Subject: Fuse cutout for our 12 kV rural lines

We run overhead lines at 12 kV, 50 Hz, and need a single-pole outdoor drop-out fuse cutout to protect pole transformers and branch lines. When the fuse blows, the holder must fall open by itself, so that a crew on the ground can see the fault. We expect to take 20,000 a year. It is a mid-priced product: price counts, but it has to live on a pole for decades in sun, rain, ice and road dust.

Ratings are 100 A continuous, 6.3 kA breaking, 110 kV impulse and 40 kV power frequency. We want at least 300 mm of creepage from each live end to earth, and at least 200 mm of open gap after it has dropped.

It bolts to our level pole bracket with two M12 bolts 38 mm apart, one of them with a square neck. The top should lean toward the worker by 15 to 30 degrees. One person carries it up the pole, so keep it under 5 kg.

It must take standard IEEE C37.42 button-head links with a 19 mm head and cable tails up to 5 mm. These links may carry no more than 44 N of steady pull. Line conductors are 25 to 50 mm², either bare or with a lug for an M8 stud, and each may pull on its terminal with 150 N.

The worker closes, opens and lifts out the holder with a hook stick from below, which needs a ring opening of at least 28 mm. Opening should take no more than 250 N at the ring. For opening under load we hang a loadbreak tool on the unit, which pulls with up to 200 N at its upper end.

Please send us your proposal.

# The design

**What has to hold, and what has to let go**

For years the fuse holder must stand as a stiff strut between two contacts. Within moments of the link melting it must collapse. The link is the only trigger, and it may carry 44 N at most.

The outside loads are 150 N on each conductor and 200 N from the loadbreak tool. The worst steady mix for the mounting is the worker pulling the tool down while the lower conductor pulls back. At the first bolt hole that is 200 N × 320 mm + 150 N × 191 mm = 93 Nm. The unit's own weight adds about 7 Nm.

**An insulator one person can carry**

A porcelain post is the obvious choice. With a practical 50 mm core and 8 mm sheds it weighs about 2.5 kg, which would take the unit past 5 kg, and it chips. A 24 mm pultruded glass-epoxy rod under silicone rubber weighs 0.8 to 1 kg. The upper conductor bends the rod with 150 N × 228 mm = 34 Nm, or 25 MPa. The tool pulled down bends it with 200 N × 230 mm = 46 Nm, or 34 MPa.

The insulator is 350 mm long, with the earthed strap at its middle and five 90 mm sheds on each side. Each shed has about 54 mm of surface path. With the shank and collars, that makes about 400 mm from each end to earth.

Cast steel end fittings are crimped on the rod, as is a steel sleeve that carries the strap. The sleeve's thin crimping collars stand clear of the strap's welds. The strap is 12 × 30 mm S355. At 8 mm the 100 Nm would give 313 MPa in the full strip, and 568 MPa across the first bolt hole if the clamped joint did not help. Even S355 would yield there. At 12 mm it is 100 Nm / 396 mm³ = 253 MPa. This costs about 0.14 kg, a taller rubber boot and 4 mm more of the sleeve's thick band, which keeps room for the welds. The strap is bent 20 degrees, so the top leans forward on a level bracket.

**A strut that the link can hold**

The holder stands on a toggle, which turns on trunnions in the hinge. The pin between toggle and holder lies about 8.5 mm ahead of the line from cap to trunnion, so the contact spring always tries to fold the joint.

The simplest release ties the link's tail straight to the holder's nose. Springs and weight load that joint with about 2 Nm. At the nose, 25 mm from the pin, this is 80 N, too much for the link.

So a hinged flipper holds the nose with two teeth, and the tail holds only the flipper. The latch force acts 6 mm from the flipper's axis and gives 0.5 Nm. The flipper's spring adds 0.55 Nm. The tail works at a net lever of about 30 mm, so it carries 35 N without friction and an estimated 24 N with it. The teeth lean 15 degrees and draw the nose against the toggle's heel, which takes up casting error.

When the element melts, the flipper snatches the tail down and frees the nose. The toggle folds up to 40 degrees and the cap sinks about 13 mm. It needs about 8 mm: 5 mm while the leaf follows it and 3 mm to leave the dimple.

**Upper contact: copper carries, steel presses**

A copper leaf that also made the contact force would relax when hot. The leaf here carries current through 27 × 1.5 mm, and a stainless coil spring presses it. The spring has a rate of about 8 N/mm and is compressed 13 mm, which gives about 105 N. The frame yields a little, so 85 N is the estimate in service.

A 3 mm dimple latches the cap. A stainless channel above takes the spring's reaction and sheds rain. A guide pin stops the leaf, so it cannot chase the cap all the way down.

Two steel hooks lead the holder in and leave 1 mm on each side of its ferrule. Their cross bar is the back stop, and their upturned ends hold the loadbreak tool.

**Lower contact: not through a loose bearing**

The trunnions have 0.4 mm of play in open slots, so that the holder lifts out. That is a poor joint for 100 A. Two cams on the toggle therefore press on silvered copper strips backed by stainless springs, with an estimated 55 N each. The strips total 31 mm², or 3.2 A/mm². The cams touch 8.5 mm above the trunnion axis, so their springs help the toggle to fall. Guards over the hubs keep the trunnions down while the holder is closed.

**The tube**

Glass epoxy is wound on a liner that gives off gas in the arc. The 13 mm bore is closed by the cap at the top and open below, so the blast leaves downward. Each ferrule is bonded and cross-pinned. The pins only groove the outside of the 28 mm tube and leave the liner whole.

**Making 20,000 a year**

- Hinge, toggle, ferrules and end fittings are investment cast, because each joins lugs, bores and arms that would take many cuts from bar. This asks for even walls and for stock on the fits. Aluminium bronze goes into the three castings that take the knock of the falling holder. The upper ferrule is brass.
- Strap, hook bracket, hood, leaf, contacts, terminals, jaws and flipper come from press dies. Each keeps one thickness, with holes clear of the bends.
- The housing is injected round the crimped core in a mould that parts through the axis, hence tapered sheds with round rims.
- The hook rod is bent wire. The cap is turned from hexagon bar.
- Bolts, nuts, washers, rivets, spring pins and the link are bought.

**Order of assembly**

1. Weld the strap to the sleeve, crimp sleeve and end fittings on the rod, and mould the housing.
2. Rivet the lower contacts into the hinge. Bolt hinge and lower terminal to the lower lug.
3. Bond the ferrules to the tube in a length jig and pin them. Add toggle, spring, flipper, link and cap.
4. Hang the holder in and swing it up.
5. Weld the hook rod to its bracket. Rivet leaf, hood and upper terminal together, with the spring between leaf and hood. Bolt both sets to the upper lug last, lined up on the cap.

**Check against the brief**

- Mass under 5 kg: met, 4.2 kg.
- Lean of 15 to 30 degrees: met, 20.
- Bracket bolts: met, one round and one square 13.5 mm hole, 38 mm apart.
- Creepage of 300 mm: met, about 400 mm each side.
- Open gap of 200 mm: met, over 250 mm from the hooks to the dropped parts.
- Falling open by itself: to be tested.
- Ring opening of 28 mm: met, 32.5 mm.
- Lifting out by hook stick: met. The eye in the toggle opens 29 mm both ways, as one of 26 × 23 mm would not take a stick that needs 28 mm. Its 7 mm plate swings through the 27 mm gap in the hinge's roof. It reaches 34 mm behind the trunnions, and the hinge's rear wall stands at 44.5 mm.
- Links: met for the 19 mm head and 5 mm tail. The pull under 44 N is to be tested; 35 N is the frictionless figure.
- Conductors: met for a lug on the M8 bolt and for a bare 25 mm² eye under the clamp's jaw. A bare 50 mm² conductor, about 9 mm thick, just fills the 9 mm between the bolt and the jaw's heel, with no play for tolerances. The heel must move outward, on a wider upper terminal, and the fit is then to be tested. The 150 N pull puts 150 × 48 / 80 mm³ = 90 MPa in the upper terminal, so its copper is half-hard R240, not annealed.
- Loadbreak tool, 200 N: met by these sums, which leave out the help of the clamped joints. When the tool is pulled down, the strap sees 253 MPa, and the root of a hook 200 N × 55 mm / 50 mm³ = 220 MPa, both in S355. The hook bracket sees 200 N × 110 mm / 62.5 mm³ = 352 MPa across its bolt hole. S355 would be at its yield there, so the bracket is S500MC. Under a forward pull the same place sees up to 210 MPa if the pull is square to the insulator, and about 340 MPa if it is level.
- Opening pull under 250 N: to be tested. About 170 N is expected to start the cap out of its dimple.
- Closing by hook stick: to be tested, once the force that pushes the cap under the leaf has been worked out.
- 100 A heating, 6.3 kA breaking, 110 kV and 40 kV: to be tested.
- Decades outdoors: to be tested.
- Mid price: not costed.

Three points stay open. The toggle folds only while friction stays below an estimated 0.5 to 0.6, so the cams must be greased. Nothing shows yet that the grease lasts for decades in rain and road dust. Before release we must prove its life or agree a greasing interval with you. The holder falls freely and hits its stops with an estimated 80 Nm. That is 170 MPa in the hinge's tongue, and would be up to 240 MPa at the root of a toggle neck 12 mm wide. Cast aluminium bronze can yield from 180 MPa, and a broken neck would drop the holder on the worker, so the neck is 24 mm wide at its root, which gives 120 MPa. It narrows to 12 mm to fit between the ferrule's arms, but is 17 mm deep there and sees at most 140 MPa. If the knock reached the strap undamped, it would give 202 MPa across the bolt hole. The tongue is only 6% short of yield, on an estimated knock. It must therefore grow from 9 to 10 mm, which gives about 136 MPa and isn't in the model yet, and a drop test must show that it stays straight. Hooks and upper contact share one bolt, so their line-up depends on care at assembly, and a jig must hold both in line with the cap while the bolt is tightened.

The drop test is still to be done. It holds up the release, as does every point above that is to be tested.

design.py (build123d, millimetres) builds the pieces and their assembly, and ends with product, the parts list, where each made piece names the folder of its shop programs. Its other words: bodies: what moves as one, the first standing still; joins: how the copies of a body hold; joints: a tree, each at 0 in the pose drawn; after: joints that move first; holds_by: the pair that keeps a setting, or hand, or load; stops: copies that meet at the end of a range; followers: pushed along until they touch; springs: their two ends; cables: drawn only; order: each copy with the way it comes from, and how far; show: about six seconds of the product at work; stands: false if it is held, hung or bolted down; mounted: what a wall, door or bench holds; comes_out: pulls right out; flexes: a piece that bends as the hinge; in_place: wound, tied or threaded where it sits; yearly: how many are made in a year; spec: the ratings, loads, sizes and flows of such a product; turn: leaves its place by turning; tools: tool points with their payload. Part 1 of 2:

FILE: design.py
"""Outdoor drop-out fuse cutout, 12 kV 100 A, with a composite insulator.

Sizes are given upright: z runs up the insulator from its lower end, x toward the fuse tube.
MOUNT leans the whole forward, as it hangs on the pole with its strap level.
"""
from math import cos, degrees, radians, sin, tan

from build123d import *


def polar(r, angle, start=(0, 0)):
    return start[0] + r * cos(radians(angle)), start[1] + r * sin(radians(angle))


def ramp(start, drop, angle):
    return start[0] + drop / tan(radians(angle)), start[1] - drop


TILT, MOUNT_HEIGHT = 20, 92.7
SWING, FOLD, FLIP, LEAF_FLEX = 155, 40, 90, [-4.1, 2.5]  # travel of holder, toggle, flipper and leaf

# Fasteners: ISO 8678 M8 bolts, whose short neck ends inside the terminal; DIN 6796 washers; ISO 4032 nuts, on the lugs tightened to 22 Nm
BOLT_D, BOLT_L, BOLT_HEAD, BOLT_NECK = 8, 35, (18, 4.5), 3
BOLT_PITCH, BOLT_HOLE, BOLT_SQUARE, BOLT_X = 1.25, 9, 9, 65
WASHER_BORE, WASHER_D, WASHER_T = 8.4, 18, 2
RIVET_PLAY = 0.2

# Insulator
LENGTH, SHANK_D, COLLAR_D, COLLAR_H, WAIST_H = 350, 35, 45, 36, 38
MIDDLE = LENGTH / 2
SHED_D, SHED_PITCH, SHEDS, SHED_STARTS = 90, 22, 5, (49, 206)
SHED_RIM, SHED_TOP, SHED_UNDER = 2.6, 5.5, 2  # rim thickness; the root's height above and below the rim
NOSE_X, NOSE_W, NOSE_H = 32, 35, 19  # rubber over each lug's root
BOOT_X, BOOT_W, BOOT_H = 40, 37, 20  # rubber over the strap's root
ROD_D, ROD_Z, CRIMP_PLAY = 24, 8, 0.4
SOCKET_D, SOCKET_H = 36, 28
SLEEVE_D, SLEEVE_H = 36, 24  # the band that takes the strap and its welds
CRIMP_D, SLEEVE_L = 29, 60  # a thin collar at each end stands clear of the welds for the crimping dies
LUG_Z, LUG_T, LUG_W, LUG_L = 5, 10, 28, 76.5
FITTINGS = [Pos(Z=LUG_Z), Pos(Z=LENGTH - LUG_Z) * Rot(X=180)]

# Strap: a round and a square hole for the M12 bolts of the pole bracket
STRAP_T, STRAP_W, STRAP_R, STRAP_HOLE = 12, 30, 25, 13.5
STRAP_KNEE, STRAP_L, STRAP_HOLES = (-49, 0), 103, (46, 84)
STRAP_PAD = Pos(STRAP_KNEE[0]) * Rot(Y=-TILT)
STRAP_SADDLE = 13
STRAP_PATH = [(-STRAP_SADDLE, 0), STRAP_KNEE, polar(STRAP_L, 180 + TILT, STRAP_KNEE)]

# Upper contact. Each path is a strip's middle line, from the bolt's axis.
TUBE_X = 171
CAP_X = TUBE_X - BOLT_X
BRACKET_T, BRACKET_W, BRACKET_R = 5, 24, 10
LEAF_T, LEAF_W, LEAF_R, LEAF_DROP = 1.5, 27, 4, 33
HOOD_T, HOOD_W, HOOD_H, HOOD_R, HOOD_X, HOOD_CORNER = 1.5, 40, 22, 1.5, (-26, 134), (7, 12)
TERMINAL_T, TERMINAL_R, TERMINAL_CORNER = 4, 4, 2
BRACKET_Z = LENGTH - LUG_Z + BRACKET_T / 2
HOOD_Z = BRACKET_Z + (BRACKET_T + HOOD_T) / 2
LEAF_Z = HOOD_Z + (HOOD_T + LEAF_T) / 2
UPPER_Z = LEAF_Z + (LEAF_T + TERMINAL_T) / 2
WINDOW_X, WINDOW_W = (33, 43), LEAF_W + 1  # the leaf comes up through the hood and lies right against the terminal
WINDOW = [(WINDOW_X[end], side * WINDOW_W / 2, 0.8) for end, side in ((0, -1), (1, -1), (1, 1), (0, 1))]
LEAF_ROOT, LIP_ROOT, LIP_L, LIP_ANGLE = (35, 0), (CAP_X + 17, -LEAF_DROP), 29, 25
LIP_W, LIP_NECK, WING_Y, WING_ANGLE, WING_R = 30, 17, 9.5, 35, 1.5  # the lip's edges are turned down to a trough for the cap
LIP_EDGE = [(2, LIP_NECK / 2), (9, LIP_W / 2, 6), (LIP_L, LIP_W / 2, 13)]  # in the flat, from the lip's root
LEAF_TAPER = [(CAP_X + 7, LEAF_W / 2), (CAP_X + 15, LIP_NECK / 2)]
LEAF_PATH = [(-20, 0), LEAF_ROOT, ramp(LEAF_ROOT, LEAF_DROP, 32), LIP_ROOT, polar(LIP_EDGE[0][0], LIP_ANGLE, LIP_ROOT)]
DIMPLE_D, DIMPLE_H = 13, 3
HOOD_RIVET_D, HOOD_RIVET_X, HOOD_RIVET_GRIP = 5, 25, LEAF_T + HOOD_T + TERMINAL_T  # it keeps terminal, leaf and hood in line
SPRING_D, SPRING_WIRE, SPRING_COILS, SPRING_FREE = 24.5, 2.5, 4, 43
SPRING_L, SPRING_Z = LEAF_DROP - LEAF_T - HOOD_T, LEAF_Z - LEAF_DROP + LEAF_T / 2
GUIDE_D, GUIDE_HOLE, GUIDE_HEAD, GUIDE_TENON, GUIDE_PEEN = 6, 7.5, (11, 2), 4, (6, 1)
FOLLOW = 5.5  # the leaf follows the cap until the guide pin's head meets the hood
GUIDE_L = SPRING_L - DIMPLE_H + HOOD_T + FOLLOW

# Terminals
UPPER_W, UPPER_X, UPPER_CLAMP = 30, -22, 48
UPPER_PATH = [(42, 0), (UPPER_X, 0), (UPPER_X, 62)]
LOWER_W, LOWER_X, LOWER_CLAMP, LOWER_H, LOWER_TIP_R = 36, -17.5, -26, 47, 8
LOWER_PATH = [(12, 0), (LOWER_X, 0), (LOWER_X, -LOWER_H), (5, -LOWER_H)]
DART_R = 2  # nose of the tool that presses a dart into the lower bend
JAW_T, JAW_W, JAW_R, JAW_GAP, JAW_TAB_W, JAW_PLAY = 3, 24, 3, 6, 9, 0.5
JAW_HEEL, JAW_TAB, JAW_NECK = -14.5, (UPPER_W + JAW_T) / 2 + JAW_PLAY, 11
JAW_PATH = [(JAW_HEEL, JAW_GAP + JAW_T / 2), (JAW_HEEL, 0), (JAW_TAB, 0), (JAW_TAB, 13)]

# Fuse holder, about the tube's axis
TUBE_D, TUBE_Z, TUBE_L, GLUE_PLAY = 28, -22, 310, 0.3
LINER_D, BORE_D = 18, 13
FERRULE_D, FERRULE_BORE = 35, TUBE_D + GLUE_PLAY
TOP_Z, TOP_H, BOTTOM_Z, BOTTOM_H = 262, 31, -9, 31
TOP_DEPTH = TUBE_Z + TUBE_L - TOP_Z
NECK_D, NECK_PITCH, NECK_H, NECK_RELIEF = 22, 1.5, 12, (19.6, 3)
NECK_UNDER, CAP_OVER = 0.06, 0.08  # the threads are cut off the basic size, to fit 6g and 6H after silvering
RING_AT, RING_R, RING_WIRE = (54, 1), 19, 5.5
WEB, WEB_T = [(14, 30), (19, 30), *(polar(RING_R, angle, RING_AT) for angle in (135, 165, 195)), (14, 1)], 4.5
WEB_PANEL = [(20, 26, 1), (34, 16.5, 1), (30.5, 8, 8), (29.5, 1.5, 1), (20, 3, 1)]
PIN_D, PIN_L, PIN_X, PIN_BOSS_D, PIN_BOSS_L, TOP_PIN_Z, BOTTOM_PIN_Z = 4, 22, 14.5, 9, 24, 11, 17
PIN_LEVELS = (TOP_Z + TOP_PIN_Z, BOTTOM_Z + BOTTOM_PIN_Z)
KNOB_D, KNOB_L, KNOB_AT = 6, 10, (-18.5, 9)
BEAK_X = 21
CAP_AF, CAP_ROUND, CAP_HEX_H, CAP_DEPTH, CAP_BUTTON_D, CAP_CHAMFER = 27, 32, 15, 12, 17, 1.5
CAP_RELIEF, CAP_RECESS, CAP_LEAD = (22.4, 3), (9.5, 1.5), 2.5
BUTTON_D, BUTTON_T, LINK_D, LINK_L, TAIL_D = 19, 2, 8, 130, 5  # IEEE C37.42 button-head link
BUTTON_Z = TOP_Z + TOP_H + NECK_H
CAP_Z = BUTTON_Z + BUTTON_T - CAP_DEPTH
CAP_H = SPRING_Z - LEAF_T + DIMPLE_H - CAP_Z

# Hooks: they close in to a throat that lines the cap up with its dimple; the cross bar is the holder's back stop
HOOK_D, HOOK_R, HOOK_Z, THROAT_PLAY, OVERTRAVEL = 8, 10, 280, 1, 1.5
HOOK_X, THROAT_Y = TUBE_X - (FERRULE_D + HOOK_D) / 2 - OVERTRAVEL, (FERRULE_D + HOOK_D) / 2 + THROAT_PLAY
HOOK_SIDE = [(0, THROAT_Y, 0), (28, THROAT_Y, 2), (62, 38, 2), (51, 38, 35)]
HOOK_PATH = [(x, -y, z) for x, y, z in HOOK_SIDE[::-1]] + HOOK_SIDE
BRACKET_X = HOOK_X - BOLT_X
BRACKET_PATH = [(-20, 0), (16, 0), (BRACKET_X, -46), (BRACKET_X, HOOK_Z + HOOK_D / 2 - BRACKET_Z)]

# Hinge, toggle and flipper, about the trunnions' axis. A third number rounds that corner.
PIVOT_X, PIVOT_Z = 127, -29
BACK_STOP = -degrees(OVERTRAVEL / (HOOK_Z - PIVOT_Z))
TRUNNION_D, SLOT_R = 12, 6.2
HINGE_W, HINGE_WALL, HINGE_BACK, ROOF_Z, ROOF_T, ROOF_GAP = 63, 5.5, -50, 37, 4, 27
SHOULDER = (-11.5, 21)  # lower edge of the roof's front wall
HORN_Z, HORN_LEAD, ROOF_LEAD = 31, (3.5, 15), 3  # the horns' inner faces and the roof's gap flare, to lead toggle and flipper in
TONGUE_T, TONGUE_X = 9, -75
TONGUE_Z = LUG_Z - TONGUE_T - PIVOT_Z
LOWER_Z = LUG_Z - TONGUE_T - TERMINAL_T / 2
CHEEK = [(HINGE_BACK, ROOF_Z), (HINGE_BACK, 23, 3), (-2, -23, 8), (16, -18, 6), (15, HORN_Z, 2), (10, HORN_Z, 2), (SLOT_R, 12, 10),
         (SLOT_R, 0), (-SLOT_R, 0), (-SLOT_R, 5, 6), SHOULDER, (SHOULDER[0], ROOF_Z, 2)]
CHEEK_RIB, CHEEK_RIB_W, CHEEK_RIB_H = ((-41, 27), (-3, -10)), 4, 1.5
HUB_R, HUB_FLAT, HUB_ARC, HUB_TOE, HUB_LEAD = 15.5, 6.5, (108, 145), -11, 2  # each hub's rim is a ramp, then an arc about the trunnion
GUARD_X, GUARD_W, GUARD_PLAY = -7, 4.5, 0.3  # the hubs turn under two guards, which keep the trunnions down against stick and recoil
GUARD = [(SHOULDER[0] - ROOF_T, 8), (GUARD_X, 8), (GUARD_X, 17, 2), (SHOULDER[0], 26), (SHOULDER[0] - ROOF_T, 26)]
STOP_ANGLE, STOP_R, STOP_W = 75, 21, 7
STOP = [polar(15, STOP_ANGLE - SWING), (GUARD_X, -13.5), (GUARD_X, -16), (-2.5, -20.5), polar(STOP_R, STOP_ANGLE - SWING)]
CAM_R, CAM_GAP, CAM_SPAN, TOGGLE_W = 11, 25, 41, 51
CAM_OFFSET, CAM_RISE = 7.5, 8.5  # the greased cams stand short of dead centre, so that the contacts help the toggle to fall
BRIDGE_Z, BRIDGE_TOP, HEEL_X = 10, 16, 10  # the bridge joins the cams, its heel bears on the latch
BRIDGE = [(-CAM_OFFSET, BRIDGE_Z), (BRIDGE_Z / tan(radians(STOP_ANGLE)), BRIDGE_Z), polar(STOP_R, STOP_ANGLE), (-5, 18)]
KNEE, KNEE_R, TOGGLE_T, ARM_W, ARM_H, ARM_PLAY = (13, 35), 7, 12, 22, 13, 0.6
ROOT_W = 24  # the toggle's neck, seen from the front, is wide at its root and narrows below the ferrule's arms
TOGGLE_NECK = [(-ROOT_W / 2, 0), (ROOT_W / 2, 0), (ROOT_W / 2, 20.5), (TOGGLE_T / 2, 26.5, 3), (TOGGLE_T / 2, 70),
               (-TOGGLE_T / 2, 70), (-TOGGLE_T / 2, 26.5, 3), (-ROOT_W / 2, 20.5)]
FERRULE_KNEE = (PIVOT_X + KNEE[0] - TUBE_X, PIVOT_Z + KNEE[1] - BOTTOM_Z)
SEAT, SEAT_D, SEAT_DEPTH = Pos(-25, 0, 3) * Rot(Y=-150), (18, 12), 17  # seat of the tail clamp
SCREW_D, SCREW_PITCH, SCREW_L, SCREW_TAP, SCREW_DRILL = 6, 1, 16, 15, (5, 17)  # the screw can draw its washer right down on the seat, for the thinnest tail
SCREW_WASHER, SCREW_LOCK = (6.4, 18, 1.6), (6.4, 14, 1.5)  # ISO 7093 and DIN 6796
TAIL_R, TAIL_GRIP = (SCREW_D + TAIL_D) / 2 + 0.1, TAIL_D + SCREW_WASHER[2] + SCREW_LOCK[2]
HEEL = [(0, BRIDGE_Z), (HEEL_X, BRIDGE_Z), (HEEL_X, BRIDGE_TOP, 0.8), (0, BRIDGE_TOP)]
TOGGLE = [(-22, 5), (-13, 12), (8, 12), (8, 44.5), (-7, 55, 16), (-34, 55, 20), (-34, 20, 10), (-28, 8)]
EYE, EYE_T = [(-28.5, 20, 13), (2, 20, 13), (2, 49, 13), (-28.5, 49, 13)], 7  # with the neck at its front, it takes a 28 mm round
AXLE_D, AXLE_BORE, AXLE_HOLE, RUNNING_HOLE, AXLE_RIM = 6, 3, 6.1, 6.3, (8.5, 1)
SHAFT_L = HINGE_W + 1
LATCH, LATCH_R, LATCH_T = (14, 10), 2.5, 18  # a round lug at each side of the ferrule's nose
WEDGE = 15  # the flipper rises until its leaning teeth have drawn the nose against the heel, whatever the play
LATCH_BITE = polar(LATCH_R, WEDGE, LATCH)
TOOTH_FOOT, TOOTH_TIP = (polar(along, 90 + WEDGE, LATCH_BITE) for along in (-13.5, 4))
LATCH_STEM = [(HEEL_X, 15.5, 1), (HEEL_X, 7, 1), (16, 7, 2), (28, 20, 3), (31, 20), (31, 28.5), (22, 28.5)]
FLIPPER_T, FLIPPER_W, FLIPPER_H, FLIPPER_R, FLIPPER_Z, TIP_W, TIP_ANGLE = 2, 24, 26, 2, -10, 15, 30
NOTCH_W, NOTCH_DEPTH = 7, 6  # it takes tails to 6.5
FLIPPER_EAR = [(-BRIDGE_Z, -4), (-6, 7, 6), (7, 7, 6), (7, TOOTH_FOOT[1], 2), (*TOOTH_FOOT, 2), (*TOOTH_TIP, 1.5), (22, TOOTH_TIP[1], 2), (26, -4)]
FLIPPER_PATH = [(-BRIDGE_Z, FLIPPER_Z), (28, FLIPPER_Z), polar(21, TIP_ANGLE, (28, FLIPPER_Z))]
COIL_R, COIL_WIRE, COIL_PITCH, COIL_TURNS, COIL_FREE = 7.5, 1.8, 2, 8, 130
COIL_LEGS, LEG_HOLE, LEG_TOP = (-1.5, 90), 2.2, 19  # directions of the legs: one lies on the flipper, the other is hooked in a hole through the bridge
CONTACT_T, CONTACT_W, CONTACT_R, CONTACT_Y, BACKING_T = 1.3, 12, 7, 19.5, 0.8
CONTACT_FREE, BACKING_FREE, LEAF_FREE = 1, 14, 1  # degrees by which the strips are formed toward what they press
CONTACT_RIVET_D, CONTACT_RIVETS = 3, (-39.5, -33.5)
CONTACT_GRIP = ROOF_T + CONTACT_T + BACKING_T


def contact_path(depth):
    """The middle line of a strip that lies so deep behind the cam and under the hinge's roof."""
    x, z = -CAM_R - CAM_OFFSET - depth, ROOF_Z - ROOF_T - depth
    return [(-44, z), (x, z), (x, 1)]


CONTACT_PATH, BACKING_PATH = contact_path(CONTACT_T / 2), contact_path(CONTACT_T + BACKING_T / 2)
ON_BASE = (Align.CENTER, Align.CENTER, Align.MIN)
HANGING = (Align.CENTER, Align.CENTER, Align.MAX)


def outline(corners):
    """A face through corners (x, y) or (x, y, radius)."""
    with BuildSketch(mode=Mode.PRIVATE) as sketch:
        with BuildLine():
            Polyline([c[:2] for c in corners], close=True)
        make_face()
        for x, y, radius in (c for c in corners if len(c) == 3):
            fillet(sketch.vertices().sort_by_distance((x, y, 0))[0], radius)
    return sketch.sketch


def slab(corners, width, y=0):
    """A side outline, extruded evenly about y."""
    with BuildPart(mode=Mode.PRIVATE) as body:
        with BuildSketch(Plane.XZ.offset(-y)):
            add(outline(corners))
        extrude(amount=width / 2, both=True)
    return body.part


def strip(path, thickness, width, radius):
    """A strip bent along a middle line in XZ, with that inside radius."""
    with BuildPart(mode=Mode.PRIVATE) as body:
        with BuildLine(Plane.XZ) as middle:
            FilletPolyline(path, radius=radius + thickness / 2)
        with BuildSketch(Plane(middle.line @ 0, x_dir=(0, 1, 0), z_dir=middle.line % 0)):
            Rectangle(width, thickness)
        sweep(path=middle.line)
    return body.part


def make_core_rod():
    with BuildPart() as rod:
        Cylinder(ROD_D / 2, LENGTH - 2 * ROD_Z)
    return rod.part


def make_end_fitting(bore=ROD_D, outside=SOCKET_D):
    with BuildPart() as fitting:
        Box(LUG_L, LUG_W, LUG_T, align=(Align.MIN, Align.CENTER, Align.MIN))
        fillet(fitting.edges().filter_by(Axis.Z).group_by(Axis.X)[-1], 4)
        fillet(fitting.edges().filter_by(Plane.XY), 1.5)
        Cylinder(outside / 2, SOCKET_H, align=ON_BASE)
        fillet(fitting.edges().sort_by(Axis.Z)[-1], 3)
        with Locations((0, 0, ROD_Z - LUG_Z)):
            Cylinder(bore / 2, SOCKET_H, align=ON_BASE, mode=Mode.SUBTRACT)
        with Locations((BOLT_X, 0)):
            Hole(BOLT_HOLE / 2)
    return fitting.part


def make_centre_sleeve(bore=ROD_D, outside=CRIMP_D):
    with BuildPart() as sleeve:
        Cylinder(outside / 2, SLEEVE_L)
        Cylinder(SLEEVE_D / 2, SLEEVE_H)
        Hole(bore / 2)
        Cylinder((ROD_D + CRIMP_PLAY) / 2, SLEEVE_H, mode=Mode.SUBTRACT)
    return sleeve.part


def make_mounting_strap():
    with BuildPart() as strap:
        add(strip(STRAP_PATH, STRAP_T, STRAP_W, STRAP_R))
        Hole(SLEEVE_D / 2)
        with BuildSketch(STRAP_PAD):
            with Locations((-STRAP_HOLES[0], 0)):
                Circle(STRAP_HOLE / 2)
            with Locations((-STRAP_HOLES[1], 0)):
                RectangleRounded(STRAP_HOLE, STRAP_HOLE, 1.5)
        extrude(amount=STRAP_T, both=True, mode=Mode.SUBTRACT)
    return strap.part


def crimped_core():
    """What stands in the mould of the housing."""
    return [*(Pos(Z=MIDDLE) * make() for make in (make_core_rod, make_centre_sleeve, make_mounting_strap)),
            *(place * make_end_fitting() for place in FITTINGS)]


def make_housing():
    shed = [(0, -SHED_UNDER - 4), (SHANK_D / 2, -SHED_UNDER - 4), (SHANK_D / 2, -SHED_UNDER, 2.5), (SHED_D / 2, -SHED_RIM / 2, 1.2),
            (SHED_D / 2, SHED_RIM / 2, 1.2), (SHANK_D / 2, SHED_TOP, 3), (SHANK_D / 2, SHED_TOP + 4), (0, SHED_TOP + 4)]
    flank = polar(COLLAR_D / 2, 80)
    with BuildPart() as end:
        with BuildSketch():
            add(outline([flank, (flank[0], -flank[1]), (NOSE_X, -NOSE_W / 2, 3), (NOSE_X, NOSE_W / 2, 3)]))
        extrude(amount=NOSE_H)
        Cylinder(COLLAR_D / 2, COLLAR_H, align=ON_BASE)
        fillet(end.edges().group_by(Axis.Z)[0] + end.edges().group_by(Axis.Z)[-1], 2)
    with BuildPart() as housing:
        with Locations((0, 0, MIDDLE)):
            Box(BOOT_X, BOOT_W, BOOT_H, align=(Align.MAX, Align.CENTER, Align.CENTER))
            fillet(housing.edges(), 2.5)
            Cylinder(COLLAR_D / 2, WAIST_H)
            fillet(housing.edges().group_by(Axis.Z)[0] + housing.edges().group_by(Axis.Z)[-1], 2)
        Cylinder(SHANK_D / 2, LENGTH, align=ON_BASE)
        add([end.part, end.part.mirror(Plane.XY.offset(MIDDLE))])
        with BuildSketch(Plane.XZ):
            with Locations([(0, z + i * SHED_PITCH) for z in SHED_STARTS for i in range(SHEDS)]):
                add(outline(shed))
        revolve(axis=Axis.Z)
        with Locations((0, 0, MIDDLE)):
            Cylinder(CRIMP_D / 2, SLEEVE_H, mode=Mode.SUBTRACT)
        add(crimped_core(), mode=Mode.SUBTRACT)
    return housing.part


def channel(width, height, thickness):
    """The middle line of a channel, from its outside sizes; the web lies at 0."""
    y, z = (width - thickness) / 2, height - thickness / 2
    return [(-y, z), (-y, 0), (y, 0), (y, z)]


def make_hood():
    back, front = HOOD_X
    with BuildPart() as hood:
        with Locations(Pos((back + front) / 2) * Rot(180, 0, 90)):
            add(strip(channel(HOOD_W, HOOD_H, HOOD_T), HOOD_T, front - back, HOOD_R))
        for side, radius in zip((0, -1), HOOD_CORNER):
            fillet(hood.edges().filter_by(Axis.Y).group_by(Axis.Z)[0].group_by(Axis.X)[side], radius)
        extrude(outline(WINDOW), amount=HOOD_T, both=True, mode=Mode.SUBTRACT)
        Hole(BOLT_HOLE / 2)
        with Locations((HOOD_RIVET_X, 0)):
            Hole((HOOD_RIVET_D + RIVET_PLAY) / 2)
        with Locations((CAP_X, 0)):
            Hole(GUIDE_HOLE / 2)
    return hood.part


def leaf_lip():
    """The trough that the cap runs into, along x from its root."""
    half = outline([(LIP_EDGE[0][0], 0), *LIP_EDGE, (LIP_L, 0)])
    fold = Pos(Y=WING_Y) * Rot(X=-WING_ANGLE) * Pos(Y=-WING_Y)
    mitre = Plane((0, WING_Y, 0), z_dir=(0, *polar(1, -WING_ANGLE / 2)))
    floor, wing = (split(extrude(place * half, LEAF_T, both=True), mitre, keep) for place, keep in ((Pos(), Keep.BOTTOM), (fold, Keep.TOP)))
    with BuildPart() as lip:
        with Locations(Pos(LIP_L / 2) * Rot(Z=90)):
            add(strip([(0, 0), (WING_Y, 0), polar(WING_Y, -WING_ANGLE, (WING_Y, 0))], LEAF_T, LIP_L, WING_R))
        add(floor + wing, mode=Mode.INTERSECT)
        mirror(about=Plane.XZ)
    return lip.part


def make_contact_leaf():
    lip = leaf_lip()
    waist = [*LEAF_TAPER, *((CAP_X + LIP_L, y) for _, y in LEAF_TAPER[::-1])]
    with BuildPart() as leaf:
        add(strip(LEAF_PATH, LEAF_T, LEAF_W, LEAF_R))
        with BuildSketch(Plane.XY.offset(-LEAF_DROP)):
            add(outline(waist))
            mirror(about=Plane.XZ)
        extrude(amount=2 * LEAF_T, both=True, mode=Mode.SUBTRACT)
        with Locations(Pos(LIP_ROOT[0], 0, LIP_ROOT[1]) * Rot(Y=-LIP_ANGLE)):
            add(lip)
        for side, mode in ((1, Mode.ADD), (-1, Mode.SUBTRACT)):  # the dimple latches the cap and centres the spring
            with Locations((CAP_X, 0, side * LEAF_T / 2 - LEAF_DROP)):
                Cone(DIMPLE_D / 2 + DIMPLE_H, DIMPLE_D / 2, DIMPLE_H, align=ON_BASE, mode=mode)
        for x, d in ((0, BOLT_HOLE), (HOOD_RIVET_X, HOOD_RIVET_D + RIVET_PLAY), (CAP_X, GUIDE_TENON + RIVET_PLAY)):
            with Locations((x, 0)):
                Hole(d / 2)
    return leaf.part


def make_contact_spring():
    with BuildPart() as spring:
        Cylinder(SPRING_D / 2, SPRING_L, align=ON_BASE)
        Hole(SPRING_D / 2 - SPRING_WIRE)
    return spring.part


def make_guide_pin():
    with BuildPart() as pin:
        Cylinder(GUIDE_D / 2, GUIDE_L, align=ON_BASE)
        Cylinder(GUIDE_TENON / 2, LEAF_T, align=HANGING)
        with Locations((0, 0, GUIDE_L)):
            Cylinder(GUIDE_HEAD[0] / 2, GUIDE_HEAD[1], align=ON_BASE)
        with Locations((0, 0, -LEAF_T)):
            Cylinder(GUIDE_PEEN[0] / 2, GUIDE_PEEN[1], align=HANGING)
    return pin.part


def make_hook_bracket():
    with BuildPart() as bracket:
        add(strip(BRACKET_PATH, BRACKET_T, BRACKET_W, BRACKET_R))
        Hole(BOLT_HOLE / 2)
    return bracket.part


def make_hook_rod():
    with BuildPart() as rod:
        with BuildLine() as middle:
            FilletPolyline(HOOK_PATH, radius=HOOK_R)
        with BuildSketch(Plane(middle.line @ 0, z_dir=middle.line % 0)):
            Circle(HOOK_D / 2)
        sweep(path=middle.line)
    return rod.part


def make_upper_terminal():
    with BuildPart() as terminal:
        add(strip(UPPER_PATH, TERMINAL_T, UPPER_W, TERMINAL_R))
        fillet(terminal.edges().filter_by(Axis.X).group_by(Axis.Z)[-1] + terminal.edges().filter_by(Axis.Z).group_by(Axis.X)[-1], TERMINAL_CORNER)
        with Locations((0, 0, 0), (UPPER_X, 0, UPPER_CLAMP)):
            Box(BOLT_SQUARE, BOLT_SQUARE, BOLT_SQUARE, mode=Mode.SUBTRACT)
        with Locations((HOOD_RIVET_X, 0)):
            Hole((HOOD_RIVET_D + RIVET_PLAY) / 2)
    return terminal.part


def darted_strip(path=LOWER_PATH, width=LOWER_W):
    middle = TERMINAL_R + TERMINAL_T / 2
    x, z = polar(TERMINAL_R + TERMINAL_T, 225, (LOWER_X + middle, middle - LOWER_H))
    across = Pos(x, 0, z) * Rot(Y=-45)
    with BuildPart() as bent:
        add(slab([*path[:2], (*path[2], middle), path[3]], width))
        with Locations(across):
            Cylinder(DART_R + TERMINAL_T, LOWER_W, mode=Mode.INTERSECT)
        add(strip(path, TERMINAL_T, width, TERMINAL_R))
        with Locations(across):
            Hole(DART_R)
    return bent.part


def make_lower_terminal():
    with BuildPart() as terminal:
        add(darted_strip())
        for end, radius in ((0, LOWER_TIP_R), (-1, TERMINAL_CORNER)):
            fillet(terminal.edges().filter_by(Axis.Z).group_by(Axis.Z)[end].group_by(Axis.X)[-1], radius)
        with Locations((0, 0, 0), (LOWER_X, 0, LOWER_CLAMP)):
            Box(BOLT_SQUARE, BOLT_SQUARE, BOLT_SQUARE, mode=Mode.SUBTRACT)
        with Locations((LOWER_X, LOWER_W / 2, LOWER_CLAMP)):  # notch for the jaw's tab
            Box(TERMINAL_T, LOWER_W - UPPER_W, JAW_TAB_W + 2 * JAW_PLAY, mode=Mode.SUBTRACT)
    return terminal.part


def make_clamp_jaw():
    """A bare conductor is bent to an eye round the bolt, between jaw and terminal; heel and tab keep its strands in. A cable lug takes the jaw's place."""
    with BuildPart() as jaw:
        add(strip(JAW_PATH, JAW_T, JAW_W, JAW_R))
        with Locations([(JAW_NECK, side * JAW_W / 2) for side in (-1, 1)]):
            Box(JAW_W, JAW_W - JAW_TAB_W, 2 * JAW_W, align=(Align.MIN, Align.CENTER, Align.CENTER), mode=Mode.SUBTRACT)
        Hole(BOLT_HOLE / 2)
    return jaw.part


def make_hinge_body():
    inside, under, front = HINGE_W - 2 * HINGE_WALL, ROOF_Z - ROOF_T, SHOULDER[0]
    roof = [(HINGE_BACK, TONGUE_Z), (HINGE_BACK + HINGE_WALL, TONGUE_Z), (HINGE_BACK + HINGE_WALL, under, 0.5), (front - ROOF_T, under, 2),
            (front - ROOF_T, SHOULDER[1]), SHOULDER, CHEEK[-1], CHEEK[0]]
    with BuildPart() as guard:
        add(slab(GUARD, GUARD_W, (GUARD_W - inside) / 2))
        Cylinder(HUB_R + GUARD_PLAY, HINGE_W, rotation=(90, 0, 0), mode=Mode.SUBTRACT)
        fillet(guard.edges().filter_by(Axis.Y).group_by(Axis.X)[-1].sort_by(Axis.Z)[0], 0.8)
    with BuildPart() as hinge:
        add(slab(CHEEK, HINGE_WALL, (HINGE_WALL - HINGE_W) / 2))
        Cylinder(SLOT_R, HINGE_W, rotation=(90, 0, 0), mode=Mode.SUBTRACT)
        fillet(hinge.faces().sort_by(Axis.Y)[0].edges(), 0.8)
        with BuildSketch(Plane.XZ.offset(HINGE_W / 2)):
            SlotArc(Edge.make_line(*CHEEK_RIB), CHEEK_RIB_W)
        extrude(amount=CHEEK_RIB_H)
        fillet(hinge.faces().sort_by(Axis.Y)[0].edges(), 1.4)
        with BuildSketch(Plane.YZ):
            add(outline([(-inside / 2, HORN_Z - HORN_LEAD[1]), (-inside / 2, HORN_Z), (-inside / 2 - HORN_LEAD[0], HORN_Z)]))
        extrude(amount=STOP_R, mode=Mode.SUBTRACT)
        add([guard.part, slab(STOP, STOP_W, (STOP_W - inside) / 2)])
        mirror(about=Plane.XZ)
        add(slab(roof, inside))
        with BuildSketch(Plane.YZ.offset(HINGE_BACK + HINGE_WALL)):  # the toggle swings through the roof
            with Locations((0, ROOF_Z)):
                Rectangle(ROOF_GAP, 2 * ROOF_Z)
                RegularPolygon(ROOF_GAP / 2 + ROOF_LEAD, 4)
        extrude(amount=HINGE_W, mode=Mode.SUBTRACT)
        with BuildSketch(Pos(front)):
            RegularPolygon(ROOF_GAP / 2 + ROOF_LEAD, 4)
        extrude(amount=ROOF_Z, mode=Mode.SUBTRACT)
        with BuildSketch(Plane.XY.offset(TONGUE_Z)):
            add(outline([(HINGE_BACK, inside / 2), (TONGUE_X, LOWER_W / 2, 4), (TONGUE_X, -LOWER_W / 2, 4), (HINGE_BACK, -inside / 2)]))
            with Locations((BOLT_X - PIVOT_X, 0)):
                Circle(BOLT_HOLE / 2, mode=Mode.SUBTRACT)
        extrude(amount=TONGUE_T)
        fillet(hinge.edges().sort_by_distance((HINGE_BACK, 0, TONGUE_Z + TONGUE_T))[0], 1)
        with Locations([(x, side * CONTACT_Y) for x in CONTACT_RIVETS for side in (-1, 1)]):
            Hole((CONTACT_RIVET_D + RIVET_PLAY) / 2)
    return hinge.part


def make_lower_contact(path=CONTACT_PATH, thickness=CONTACT_T, radius=CONTACT_R):
    with BuildPart() as contact:
        add(strip(path, thickness, CONTACT_W, radius))
        with Locations([(x, 0) for x in CONTACT_RIVETS]):
            Hole((CONTACT_RIVET_D + RIVET_PLAY) / 2)
    return contact.part


def make_backing_spring():
    return make_lower_contact(BACKING_PATH, BACKING_T, CONTACT_R - BACKING_T)


def make_fuse_tube():
    with BuildPart() as tube:
        Cylinder(TUBE_D / 2, TUBE_L, align=ON_BASE)
        Hole(LINER_D / 2)
        with Locations([Pos(PIN_X, 0, z - TUBE_Z) * Rot(X=90) for z in PIN_LEVELS]):
            Hole(PIN_D / 2)
    return tube.part


def make_arc_liner():
    with BuildPart() as liner:
        Cylinder(LINER_D / 2, TUBE_L, align=ON_BASE)
        Hole(BORE_D / 2)
    return liner.part


def upper_ferrule_body():
    with BuildPart() as body:
        add(slab(WEB, WEB_T))
        fillet(body.edges().filter_by(Plane.XZ), 1)
        add([slab(WEB_PANEL, 1.6, side * WEB_T / 2) for side in (-1, 1)], mode=Mode.SUBTRACT)
        with BuildSketch(Pos(RING_AT[0] + RING_R, 0, RING_AT[1])):
            RectangleRounded(RING_WIRE, RING_WIRE, 2.5)
        revolve(axis=Axis((RING_AT[0], 0, RING_AT[1]), (0, 1, 0)))
        Cylinder(FERRULE_D / 2, TOP_H, align=ON_BASE)
        with Locations((PIN_X, 0, TOP_PIN_Z)):
            Cylinder(PIN_BOSS_D / 2, PIN_BOSS_L, rotation=(90, 0, 0))
        with Locations((KNOB_AT[0], 0, KNOB_AT[1])):
            Cylinder(KNOB_D / 2, KNOB_L, rotation=(90, 0, 0))
    return body.part


def make_upper_ferrule():
    with BuildPart() as ferrule:
        add(upper_ferrule_body())
        with Locations((0, 0, TOP_H)):
            Cylinder(NECK_RELIEF[0] / 2, NECK_RELIEF[1], align=ON_BASE)
        with Locations((0, 0, TOP_H + NECK_H)):
            Cylinder(NECK_D / 2, NECK_H - NECK_RELIEF[1], align=HANGING)
        chamfer(ferrule.faces().sort_by(Axis.Z)[-1].edges(), 1)
        Cylinder(FERRULE_BORE / 2, TOP_DEPTH, align=ON_BASE, mode=Mode.SUBTRACT)
        Hole(BORE_D / 2)
        with Locations(Pos(PIN_X, 0, TOP_PIN_Z) * Rot(X=90)):
            Hole(PIN_D / 2)
    return ferrule.part


def lower_ferrule_body():
    with BuildPart() as hinge_side:
        with BuildSketch(Plane.XZ):
            with Locations((KNEE[0] + 12, KNEE[1])):
                SlotCenterToCenter(24, ARM_H)
        extrude(amount=ARM_W / 2, both=True)
        with Locations((KNEE[0], 0, KNEE[1])):
            Box(2 * FERRULE_D, TOGGLE_T + ARM_PLAY, ARM_H, mode=Mode.SUBTRACT)
        add(slab(LATCH_STEM, LATCH_T))
        with Locations((LATCH[0], 0, LATCH[1])):
            Cylinder(LATCH_R, CAM_GAP, rotation=(90, 0, 0))
    with BuildPart() as body:
        with BuildSketch(Plane.XY.offset(BOTTOM_PIN_Z)):
            add(outline([(8, -PIN_BOSS_L / 2), (BEAK_X, -PIN_BOSS_L / 2, 4), (BEAK_X, PIN_BOSS_L / 2, 4), (8, PIN_BOSS_L / 2)]))
        extrude(amount=PIN_BOSS_D / 2, both=True)
        fillet(body.edges().filter_by(Plane.XY), 2.2)
        Cylinder(FERRULE_D / 2, BOTTOM_H, align=ON_BASE)
        with Locations((PIVOT_X - TUBE_X, 0, PIVOT_Z - BOTTOM_Z)):
            add(hinge_side.part)
    return body.part


def make_lower_ferrule():
    with BuildPart() as ferrule:
        add(lower_ferrule_body())
        Hole(FERRULE_BORE / 2)
        with Locations(Pos(PIN_X, 0, BOTTOM_PIN_Z) * Rot(X=90)):
            Hole(PIN_D / 2)
        with Locations(Pos(FERRULE_KNEE[0], 0, FERRULE_KNEE[1]) * Rot(X=90)):
            Hole(AXLE_HOLE / 2)
    return ferrule.part


def make_cap():
    flat, corner, button = CAP_AF / 2, CAP_ROUND / 2, CAP_BUTTON_D / 2
    with BuildPart() as cap:
        with BuildSketch():
            RegularPolygon(flat, 6, major_radius=False)
        extrude(amount=CAP_H)
        with BuildSketch(Plane.XZ):
            add(outline([(0, 0), (flat, 0), (corner, CAP_CHAMFER), (corner, CAP_HEX_H - CAP_CHAMFER), (flat, CAP_HEX_H), (button, CAP_HEX_H, 0.5),
                         (button, CAP_H - CAP_LEAD), (button - CAP_LEAD, CAP_H), (0, CAP_H)]))
        revolve(axis=Axis.Z, mode=Mode.INTERSECT)
        Cylinder(NECK_D / 2, CAP_DEPTH, align=ON_BASE, mode=Mode.SUBTRACT)
        for z, (d, depth) in ((CAP_DEPTH, CAP_RELIEF), (CAP_H, CAP_RECESS)):
            with Locations((0, 0, z)):
                Cylinder(d / 2, depth, align=HANGING, mode=Mode.SUBTRACT)
    return cap.part


def toggle_body():
    reach = TUBE_X - FERRULE_D / 2 - PIVOT_X - KNEE[0]
    foot = polar(reach, FOLD, KNEE)  # the horn's face lies on the ferrule when the toggle is folded
    horn = [polar(KNEE_R, FOLD - 50, KNEE), (*polar(4, FOLD + 90, foot), 1), (*polar(10, FOLD + 90, foot), 2), (1, 46, 2), (0, BRIDGE_TOP), (HEEL_X - 1, BRIDGE_TOP),
            (17, 25, 5)]
    with BuildSketch(Plane.XZ.offset(CAM_GAP / 2)) as hub:
        with BuildLine():
            rim = CenterArc((0, 0), HUB_R, HUB_ARC[0], HUB_ARC[1] - HUB_ARC[0])
            TangentArc(rim @ 1, (HUB_TOE, -HUB_FLAT), tangent=rim % 1)
            Line((HUB_TOE, -HUB_FLAT), (0, -HUB_FLAT))
            CenterArc((0, 0), HUB_FLAT, -90, 90)
            Polyline((HUB_FLAT, 0), *BRIDGE[1:], rim @ 0)
        make_face()
    with BuildPart() as cheek:  # a hub with its contact cam and its trunnion
        extrude(hub.sketch, amount=(TOGGLE_W - CAM_GAP) / 2)
        chamfer(cheek.faces().sort_by(Axis.Y)[0].edges().filter_by(lambda e: min(e.center().X, e.center().Z) > 0), HUB_LEAD)
        for centre, radius, span in (((-CAM_OFFSET, CAM_RISE), CAM_R, CAM_SPAN), ((0, 0), TRUNNION_D / 2, SHAFT_L)):
            with BuildSketch(Plane.XZ.offset(CAM_GAP / 2)):
                with Locations(centre):
                    Circle(radius)
            extrude(amount=(span - CAM_GAP) / 2)
    with BuildPart() as bridge:
        with Locations((-CAM_OFFSET, 0, CAM_RISE)):
            Cylinder(CAM_R, CAM_GAP, rotation=(90, 0, 0))
        split(bisect_by=Plane.XY.offset(BRIDGE_Z))
        add([slab(BRIDGE, CAM_SPAN), slab(HEEL, CAM_GAP)])
    with BuildPart() as neck:
        with BuildSketch(Plane.XZ):
            add(outline(horn))
            with Locations(KNEE):
                Circle(KNEE_R)
        extrude(amount=ROOT_W / 2, both=True)
        with BuildSketch(Plane.YZ.offset(-HEEL_X)):
            add(outline(TOGGLE_NECK))
        extrude(amount=2 * FERRULE_D, mode=Mode.INTERSECT)
    with BuildPart() as toggle:
        add(slab(TOGGLE, EYE_T))
        add(slab(EYE, EYE_T), mode=Mode.SUBTRACT)
        fillet(toggle.edges().filter_by(Plane.XZ), 1.5)
        add(neck.part)
        with Locations(SEAT):
            Cone(SEAT_D[1] / 2, SEAT_D[0] / 2, SEAT_DEPTH, align=HANGING)
        add([bridge.part, cheek.part, cheek.part.mirror(Plane.XZ)])
    return toggle.part


def leg_hole():
    """Where the bridge is drilled; the spring's leg bears on the hole's rear wall."""
    _, (root, _), _ = coil_legs()
    return root.X + (LEG_HOLE - COIL_WIRE) / 2, root.Y, BRIDGE_Z


def make_toggle():
    with BuildPart() as toggle:
        add(toggle_body())
        with Locations([Pos(x, 0, z) * Rot(X=90) for x, z in ((0, 0), KNEE)]):
            Hole(AXLE_HOLE / 2)
        with Locations(leg_hole()):
            Hole(LEG_HOLE / 2)
        with Locations(SEAT):
            Cylinder(SCREW_D / 2, SCREW_TAP, align=HANGING, mode=Mode.SUBTRACT)
            Cylinder(SCREW_DRILL[0] / 2, SCREW_DRILL[1], align=HANGING, mode=Mode.SUBTRACT)
    return toggle.part


def make_flipper():
    (back, _), (front, _) = FLIPPER_EAR[0], FLIPPER_EAR[-1]
    under, tip = FLIPPER_Z - FLIPPER_T, FLIPPER_PATH[-1]
    with BuildPart() as flipper:
        with Locations(Pos((back + front) / 2, 0, FLIPPER_Z) * Rot(Z=90)):
            add(strip(channel(FLIPPER_W, FLIPPER_H, FLIPPER_T), FLIPPER_T, front - back, FLIPPER_R))
        add(slab([(back, under), *FLIPPER_EAR, (front, under)], FLIPPER_W), mode=Mode.INTERSECT)
        add(strip(FLIPPER_PATH, FLIPPER_T, TIP_W, FLIPPER_R))
        with BuildSketch(Pos(tip[0], 0, tip[1]) * Rot(Y=-TIP_ANGLE)):  # the tail runs in this notch
            SlotOverall(2 * NOTCH_DEPTH, NOTCH_W)
        extrude(amount=FLIPPER_T, both=True, mode=Mode.SUBTRACT)
        with Locations(Rot(X=90)):
            Hole(RUNNING_HOLE / 2)
    return flipper.part


def coil_legs():
    """Root and tip of the torsion spring's two legs, and the angle that is wound between them."""
    wound = 360 * COIL_TURNS + 180 + COIL_LEGS[0] - COIL_LEGS[1]
    levels = (FLIPPER_Z + (FLIPPER_T + COIL_WIRE) / 2, LEG_TOP)
    legs = []
    for side, angle, level in zip((-1, 1), COIL_LEGS, levels):
        root, y = polar(COIL_R, angle + 90 * side), side * COIL_PITCH * wound / 720
        tip = polar((level - root[1]) / sin(radians(angle)), angle, root)
        legs.append([Vector(x, y, z) for x, z in (root, tip)])
    return *legs, wound


def make_flipper_spring():
    first, last, _ = coil_legs()
    start = Plane((0, first[0].Y, 0), x_dir=(first[0].X, 0, first[0].Z), z_dir=(0, 1, 0))
    with BuildPart() as spring:
        with BuildLine() as wire:
            Line(first[::-1])
            add(start * Edge.make_helix(COIL_PITCH, last[0].Y - first[0].Y, COIL_R))
            Line(last)
        with BuildSketch(Plane(first[1], z_dir=first[0] - first[1])):
            Circle(COIL_WIRE / 2)
        sweep(path=wire.line, transition=Transition.TRANSFORMED)
    return spring.part


def make_toggle_pin(grip=ARM_W):
    """A hollow pin with both ends rolled over."""
    with BuildPart() as pin:
        with Locations([(0, 0, side * (grip + AXLE_RIM[1]) / 2) for side in (-1, 1)]):
            Cylinder(AXLE_RIM[0] / 2, AXLE_RIM[1])
        fillet(pin.edges().group_by(Axis.Z)[0] + pin.edges().group_by(Axis.Z)[-1], 0.8)
        Cylinder(AXLE_D / 2, grip)
        Hole(AXLE_BORE / 2)
    return pin.part


def make_flipper_shaft():
    return make_toggle_pin(SHAFT_L)


def make_fuse_link():
    with BuildPart() as link:
        Cylinder(BUTTON_D / 2, BUTTON_T, align=ON_BASE)
        Cylinder(LINK_D / 2, LINK_L, align=HANGING)
    return link.part


def make_link_tail():
    """The end of the link's tail, squeezed flat in one turn round its screw."""
    with BuildPart() as turn:
        with BuildSketch(Plane.YZ):
            with Locations((-TAIL_R, TAIL_D / 2)):
                RectangleRounded(TAIL_D, TAIL_D, 1.5)
        revolve(axis=Axis.Z, revolution_arc=290)
    return turn.part


def dome(d, height):
    with BuildPart(mode=Mode.PRIVATE) as head:
        with BuildSketch(Plane.XZ):
            with BuildLine():
                Polyline((0, height), (0, 0), (d / 2, 0), (d / 2, height / 5))
                TangentArc((0, height), (d / 2, height / 5), tangent=(1, 0))
            make_face()
        revolve(axis=Axis.Z)
    return head.part


def make_bolt():
    with BuildPart() as bolt:
        add(dome(*BOLT_HEAD))
        Box(BOLT_D, BOLT_D, BOLT_NECK, align=HANGING)
        Cylinder(BOLT_D / 2, BOLT_L, align=HANGING)
        chamfer(bolt.edges().sort_by(Axis.Z)[0], 0.8)
    return bolt.part


def hexagon(flats, height):
    with BuildPart(mode=Mode.PRIVATE) as head:
        Cylinder(0.58 * flats, height, align=ON_BASE)
        chamfer(head.edges().filter_by(GeomType.CIRCLE), 0.07 * flats)
        with BuildSketch():
            RegularPolygon(flats / 2, 6, major_radius=False)
        extrude(amount=height, mode=Mode.INTERSECT)
    return head.part


def make_nut():
    with BuildPart() as nut:
        add(hexagon(13, 6.8))
        Hole(BOLT_D / 2)
    return nut.part


def make_ring(bore, outside, height, slit=0):
    """A washer or a spring pin."""
    with BuildPart() as ring:
        Cylinder(outside / 2, height, align=ON_BASE)
        Hole(bore / 2)
        if slit:
            Box(outside, slit, height, align=(Align.MIN, Align.CENTER, Align.MIN), mode=Mode.SUBTRACT)
    return ring.part


def make_rivet(d, grip):
    with BuildPart() as rivet:
        Cylinder(d / 2, grip, align=HANGING)
        with Locations(Pos(), Pos(Z=-grip) * Rot(X=180)):
            add(dome(1.75 * d, 0.6 * d))
    return rivet.part


def make_tail_screw():
    with BuildPart() as screw:
        add(hexagon(10, 4))
        Cylinder(SCREW_D / 2, SCREW_L, align=HANGING)
        chamfer(screw.edges().sort_by(Axis.Z)[0], 0.6)
    return screw.part

MOUNT = Pos(Z=MOUNT_HEIGHT) * Rot(Z=-90) * Rot(Y=TILT)
STACK, TUBE, PIVOT = MOUNT * Pos(BOLT_X), MOUNT * Pos(TUBE_X), MOUNT * Pos(PIVOT_X, 0, PIVOT_Z)
CLAMPS = [STACK * Pos(UPPER_X + TERMINAL_T / 2, 0, UPPER_Z + UPPER_CLAMP) * Rot(0, 90, -90),
          STACK * Pos(LOWER_X + TERMINAL_T / 2, 0, LOWER_Z + LOWER_CLAMP) * Rot(0, 90, 90)]
CLAMP_GRIP = TERMINAL_T + JAW_GAP + JAW_T
BOLTS = [(STACK * Pos(Z=UPPER_Z + TERMINAL_T / 2), HOOD_RIVET_GRIP + BRACKET_T + LUG_T),  # each head's place, and the grip
         (STACK * Pos(Z=LOWER_Z - TERMINAL_T / 2) * Rot(X=180), TERMINAL_T + TONGUE_T + LUG_T),
         *((place, CLAMP_GRIP) for place in CLAMPS)]

if __name__ == "__main__":
    fitting, jaw, contact, backing = make_end_fitting(), make_clamp_jaw(), make_lower_contact(), make_backing_spring()
    bolt, nut, washer = make_bolt(), make_nut(), make_ring(WASHER_BORE, WASHER_D, WASHER_T)
    rivet, spring_pin = make_rivet(CONTACT_RIVET_D, CONTACT_GRIP), make_ring(2.4, PIN_D, PIN_L, 0.6)
    assembly = Compound(children=[
        MOUNT * Pos(Z=MIDDLE) * make_mounting_strap(),  # Mounting strap-1
        MOUNT * Pos(Z=MIDDLE) * make_centre_sleeve(),  # Centre sleeve-1
        MOUNT * Pos(Z=MIDDLE) * make_core_rod(),  # Core rod-1
        *[MOUNT * place * fitting for place in FITTINGS],  # End fitting
        MOUNT * make_housing(),  # Housing-1
        STACK * Pos(Z=BRACKET_Z) * make_hook_bracket(),  # Hook bracket-1
        MOUNT * Pos(HOOK_X, 0, HOOK_Z) * make_hook_rod(),  # Hook rod-1
        STACK * Pos(Z=LEAF_Z) * make_contact_leaf(),  # Contact leaf-1
        TUBE * Pos(Z=SPRING_Z) * make_contact_spring(),  # Contact spring-1
        TUBE * Pos(Z=SPRING_Z + DIMPLE_H) * make_guide_pin(),  # Guide pin-1
        STACK * Pos(Z=HOOD_Z) * make_hood(),  # Hood-1
        STACK * Pos(Z=UPPER_Z) * make_upper_terminal(),  # Upper terminal-1
        BOLTS[0][0] * Pos(HOOD_RIVET_X) * make_rivet(HOOD_RIVET_D, HOOD_RIVET_GRIP),  # Hood rivet-1
        PIVOT * make_hinge_body(),  # Hinge body-1
        *[PIVOT * Pos(Y=side * CONTACT_Y) * contact for side in (-1, 1)],  # Lower contact
        *[PIVOT * Pos(Y=side * CONTACT_Y) * backing for side in (-1, 1)],  # Backing spring
        *[PIVOT * Pos(x, side * CONTACT_Y, ROOF_Z) * rivet for side in (-1, 1) for x in CONTACT_RIVETS],  # Contact rivet
        STACK * Pos(Z=LOWER_Z) * make_lower_terminal(),  # Lower terminal-1
        *[place * Pos(Z=JAW_T / 2 - CLAMP_GRIP) * jaw for place in CLAMPS],  # Clamp jaw
        *[place * bolt for place, grip in BOLTS],  # Bolt
        *[place * Pos(Z=-grip) * Rot(X=180) * washer for place, grip in BOLTS],  # Spring washer
        *[place * Pos(Z=-grip - WASHER_T) * Rot(X=180) * nut for place, grip in BOLTS],  # Nut
        TUBE * Pos(Z=TUBE_Z) * make_fuse_tube(),  # Fuse tube-1
        TUBE * Pos(Z=TUBE_Z) * make_arc_liner(),  # Arc liner-1
        TUBE * Pos(Z=TOP_Z) * make_upper_ferrule(),  # Upper ferrule-1
        TUBE * Pos(Z=BOTTOM_Z) * make_lower_ferrule(),  # Lower ferrule-1
        *[TUBE * Pos(PIN_X, PIN_L / 2, z) * Rot(X=90) * spring_pin for z in PIN_LEVELS],  # Ferrule pin
        TUBE * Pos(Z=BUTTON_Z) * make_fuse_link(),  # Fuse link-1
        TUBE * Pos(Z=CAP_Z) * make_cap(),  # Cap-1
        PIVOT * make_toggle(),  # Toggle-1
        PIVOT * Pos(KNEE[0], 0, KNEE[1]) * Rot(X=90) * make_toggle_pin(),  # Toggle pin-1
        PIVOT * make_flipper(),  # Flipper-1
        PIVOT * make_flipper_spring(),  # Flipper spring-1
        PIVOT * Rot(X=90) * make_flipper_shaft(),  # Flipper shaft-1
        PIVOT * SEAT * make_link_tail(),  # Link tail-1
        PIVOT * SEAT * Pos(Z=TAIL_D) * make_ring(*SCREW_WASHER),  # Tail washer-1
        PIVOT * SEAT * Pos(Z=TAIL_D + SCREW_WASHER[2]) * make_ring(*SCREW_LOCK),  # Tail spring washer-1
        PIVOT * SEAT * Pos(Z=TAIL_GRIP) * make_tail_screw(),  # Tail screw-1
    ])


def at(frame, x=0, y=0, z=0):
    return list((frame * Pos(x, y, z)).position)


def way(frame, x=0, y=0, z=0):
    return list((frame * Pos(x, y, z)).position - frame.position)


def made(name, material, finish, **words):
    return {name: {"folder": name.lower().replace(" ", "_"), "material": material, "finish": finish, **words}}


def put(copies, direction, travel):
    return {"put": copies.split(", "), "from": direction, "travel": travel}


def bolted(n, *under_washer):
    """The steps that fit bolt n, what it holds, its washer and its nut."""
    place = BOLTS[n - 1][0]
    return [put(f"Bolt-{n}", way(place, z=1), BOLT_L + 1),
            *(put(copy, way(place, z=-1), 32 if under_washer else 17) for copy in (*under_washer, f"Spring washer-{n}", f"Nut-{n}"))]


def clamp_joints(n, end):
    """A conductor clamp, drawn empty: the nut runs back and the jaw is lifted by hand; with the nut off, jaw and bolt come out."""
    bolt, jaw, nut = (f"{end} {part}" for part in ("bolt", "jaw", "nut"))
    travel = BOLT_L - CLAMP_GRIP
    off, common = 360 * travel / BOLT_PITCH, {"at": at(CLAMPS[n - 1]), "comes_out": True}
    slide = {"type": "slide", "on": "base", "after": {nut: off}, **common}
    return [{"name": bolt, "moves": bolt, "axis": FRONT, "range": [0, BOLT_OUT[end]], "holds_by": [f"Nut-{n + 2}", f"Bolt-{n + 2}"], **slide},
            {"name": jaw, "moves": jaw, "axis": BACK, "range": [0, travel], "holds_by": "hand", **slide},
            {"name": nut, "moves": nut, "type": "screw", "on": bolt, "axis": BACK, "pitch": BOLT_PITCH, "range": [0, off], **common}]


UP, DOWN, FRONT, BACK, SIDE = way(MOUNT, z=1), way(MOUNT, z=-1), way(MOUNT, x=1), way(MOUNT, x=-1), way(MOUNT, y=1)
STEEL, STRONG_STEEL, STAINLESS, COPPER = "mild steel S235", "structural steel S355", "stainless steel 304", "copper ETP"
SPRING_STEEL, BRASS = "stainless spring steel 301", "brass CC754S"
BRONZE = "bronze CuAl10"  # for the three castings that take the knock of the falling holder
LINK = "button-head fuse link, type K, 12 kV 100 A, with its tail"
TAIL_Z = FLIPPER_Z - (FLIPPER_T + TAIL_D) / 2
TIE = [((18.5, 0, 23), (0, 1, 0)), ((0, 18.5, 12), (-1, 0, -0.8)), ((-26, 14, -14), (-1, -0.2, -1.2))]  # half the loop: points and directions
ENDS, BOLT_OUT = [(1, "upper"), (2, "lower")], {"upper": 50, "lower": BOLT_L}
TAIL_SEAT = PIVOT * SEAT * Pos(Z=TAIL_D / 2)

product = {
    "name": "Outdoor drop-out fuse cutout, 12 kV 100 A",
    "yearly": 20000,
    "pieces": {
        **made("Mounting strap", STRONG_STEEL, "zinc steel"),
        **made("Centre sleeve", STEEL, "zinc steel", set=True),
        **made("Core rod", "pultruded GRP", "#c8cfa8 plastic"),
        **made("End fitting", "cast steel", "zinc steel", set=True),
        **made("Housing", "silicone HTV", "#3b3e44 plastic"),
        **made("Hook bracket", "structural steel S500MC", "zinc steel"),
        **made("Hook rod", STRONG_STEEL, "zinc steel"),
        **made("Contact leaf", COPPER, "silver"),  # hard-rolled R290
        **made("Contact spring", SPRING_STEEL, "stainless steel"),
        **made("Guide pin", STAINLESS, "stainless steel", set=True),
        **made("Hood", STAINLESS, "stainless steel"),
        **made("Upper terminal", COPPER, "tin"),  # half-hard R240
        **made("Lower terminal", COPPER, "tin"),
        **made("Clamp jaw", STEEL, "zinc steel"),
        **made("Hinge body", BRONZE, "bronze"),
        **made("Lower contact", COPPER, "silver"),  # hard-rolled R290; it follows its cam for about 2 as the holder falls
        **made("Backing spring", SPRING_STEEL, "stainless steel"),
        **made("Fuse tube", "filament-wound GRP", "#7791ad paint"),
        **made("Arc liner", "insulation winding", "#8a4a3a plastic"),  # a synthetic liner of cloth and gassing resin
        **made("Upper ferrule", BRASS, "brass", threads=[{"male": True, "d": NECK_D, "pitch": NECK_PITCH, "from": [0, 0, TOP_H + NECK_H], "to": [0, 0, TOP_H + NECK_RELIEF[1]]}]),
        **made("Lower ferrule", BRONZE, "bronze"),
        **made("Cap", "brass C360", "silver", threads=[{"male": False, "d": NECK_D, "pitch": NECK_PITCH, "from": [0, 0, 0], "to": [0, 0, CAP_DEPTH - CAP_RELIEF[1]]}]),
        **made("Toggle", BRONZE, "bronze", threads=[{"male": False, "d": SCREW_D, "pitch": SCREW_PITCH, "from": at(SEAT), "to": at(SEAT, z=-SCREW_TAP)}]),
        **made("Toggle pin", STAINLESS, "stainless steel", set=True),
        **made("Flipper", STAINLESS, "stainless steel"),
        **made("Flipper spring", SPRING_STEEL, "stainless steel"),
        **made("Flipper shaft", STAINLESS, "stainless steel", set=True),
        "Fuse link": {"bought": LINK, "material": "copper", "finish": "tin", "grams": 60},  # head, tail and the cable between are one link, which parts when it melts
        "Link tail": {"bought": LINK, "material": "copper", "finish": "tin"},
        "Bolt": {"bought": "ISO 8678 round-head short-square-neck bolt M8x35, class 8.8, full thread", "material": "steel", "finish": "zinc steel",
                 "threads": [{"male": True, "d": BOLT_D, "pitch": BOLT_PITCH, "from": [0, 0, -BOLT_NECK - 2], "to": [0, 0, -BOLT_L]}]},
        "Spring washer": {"bought": "DIN 6796 conical spring washer M8", "material": "spring steel", "finish": "zinc steel"},
        "Nut": {"bought": "ISO4032 M8"},
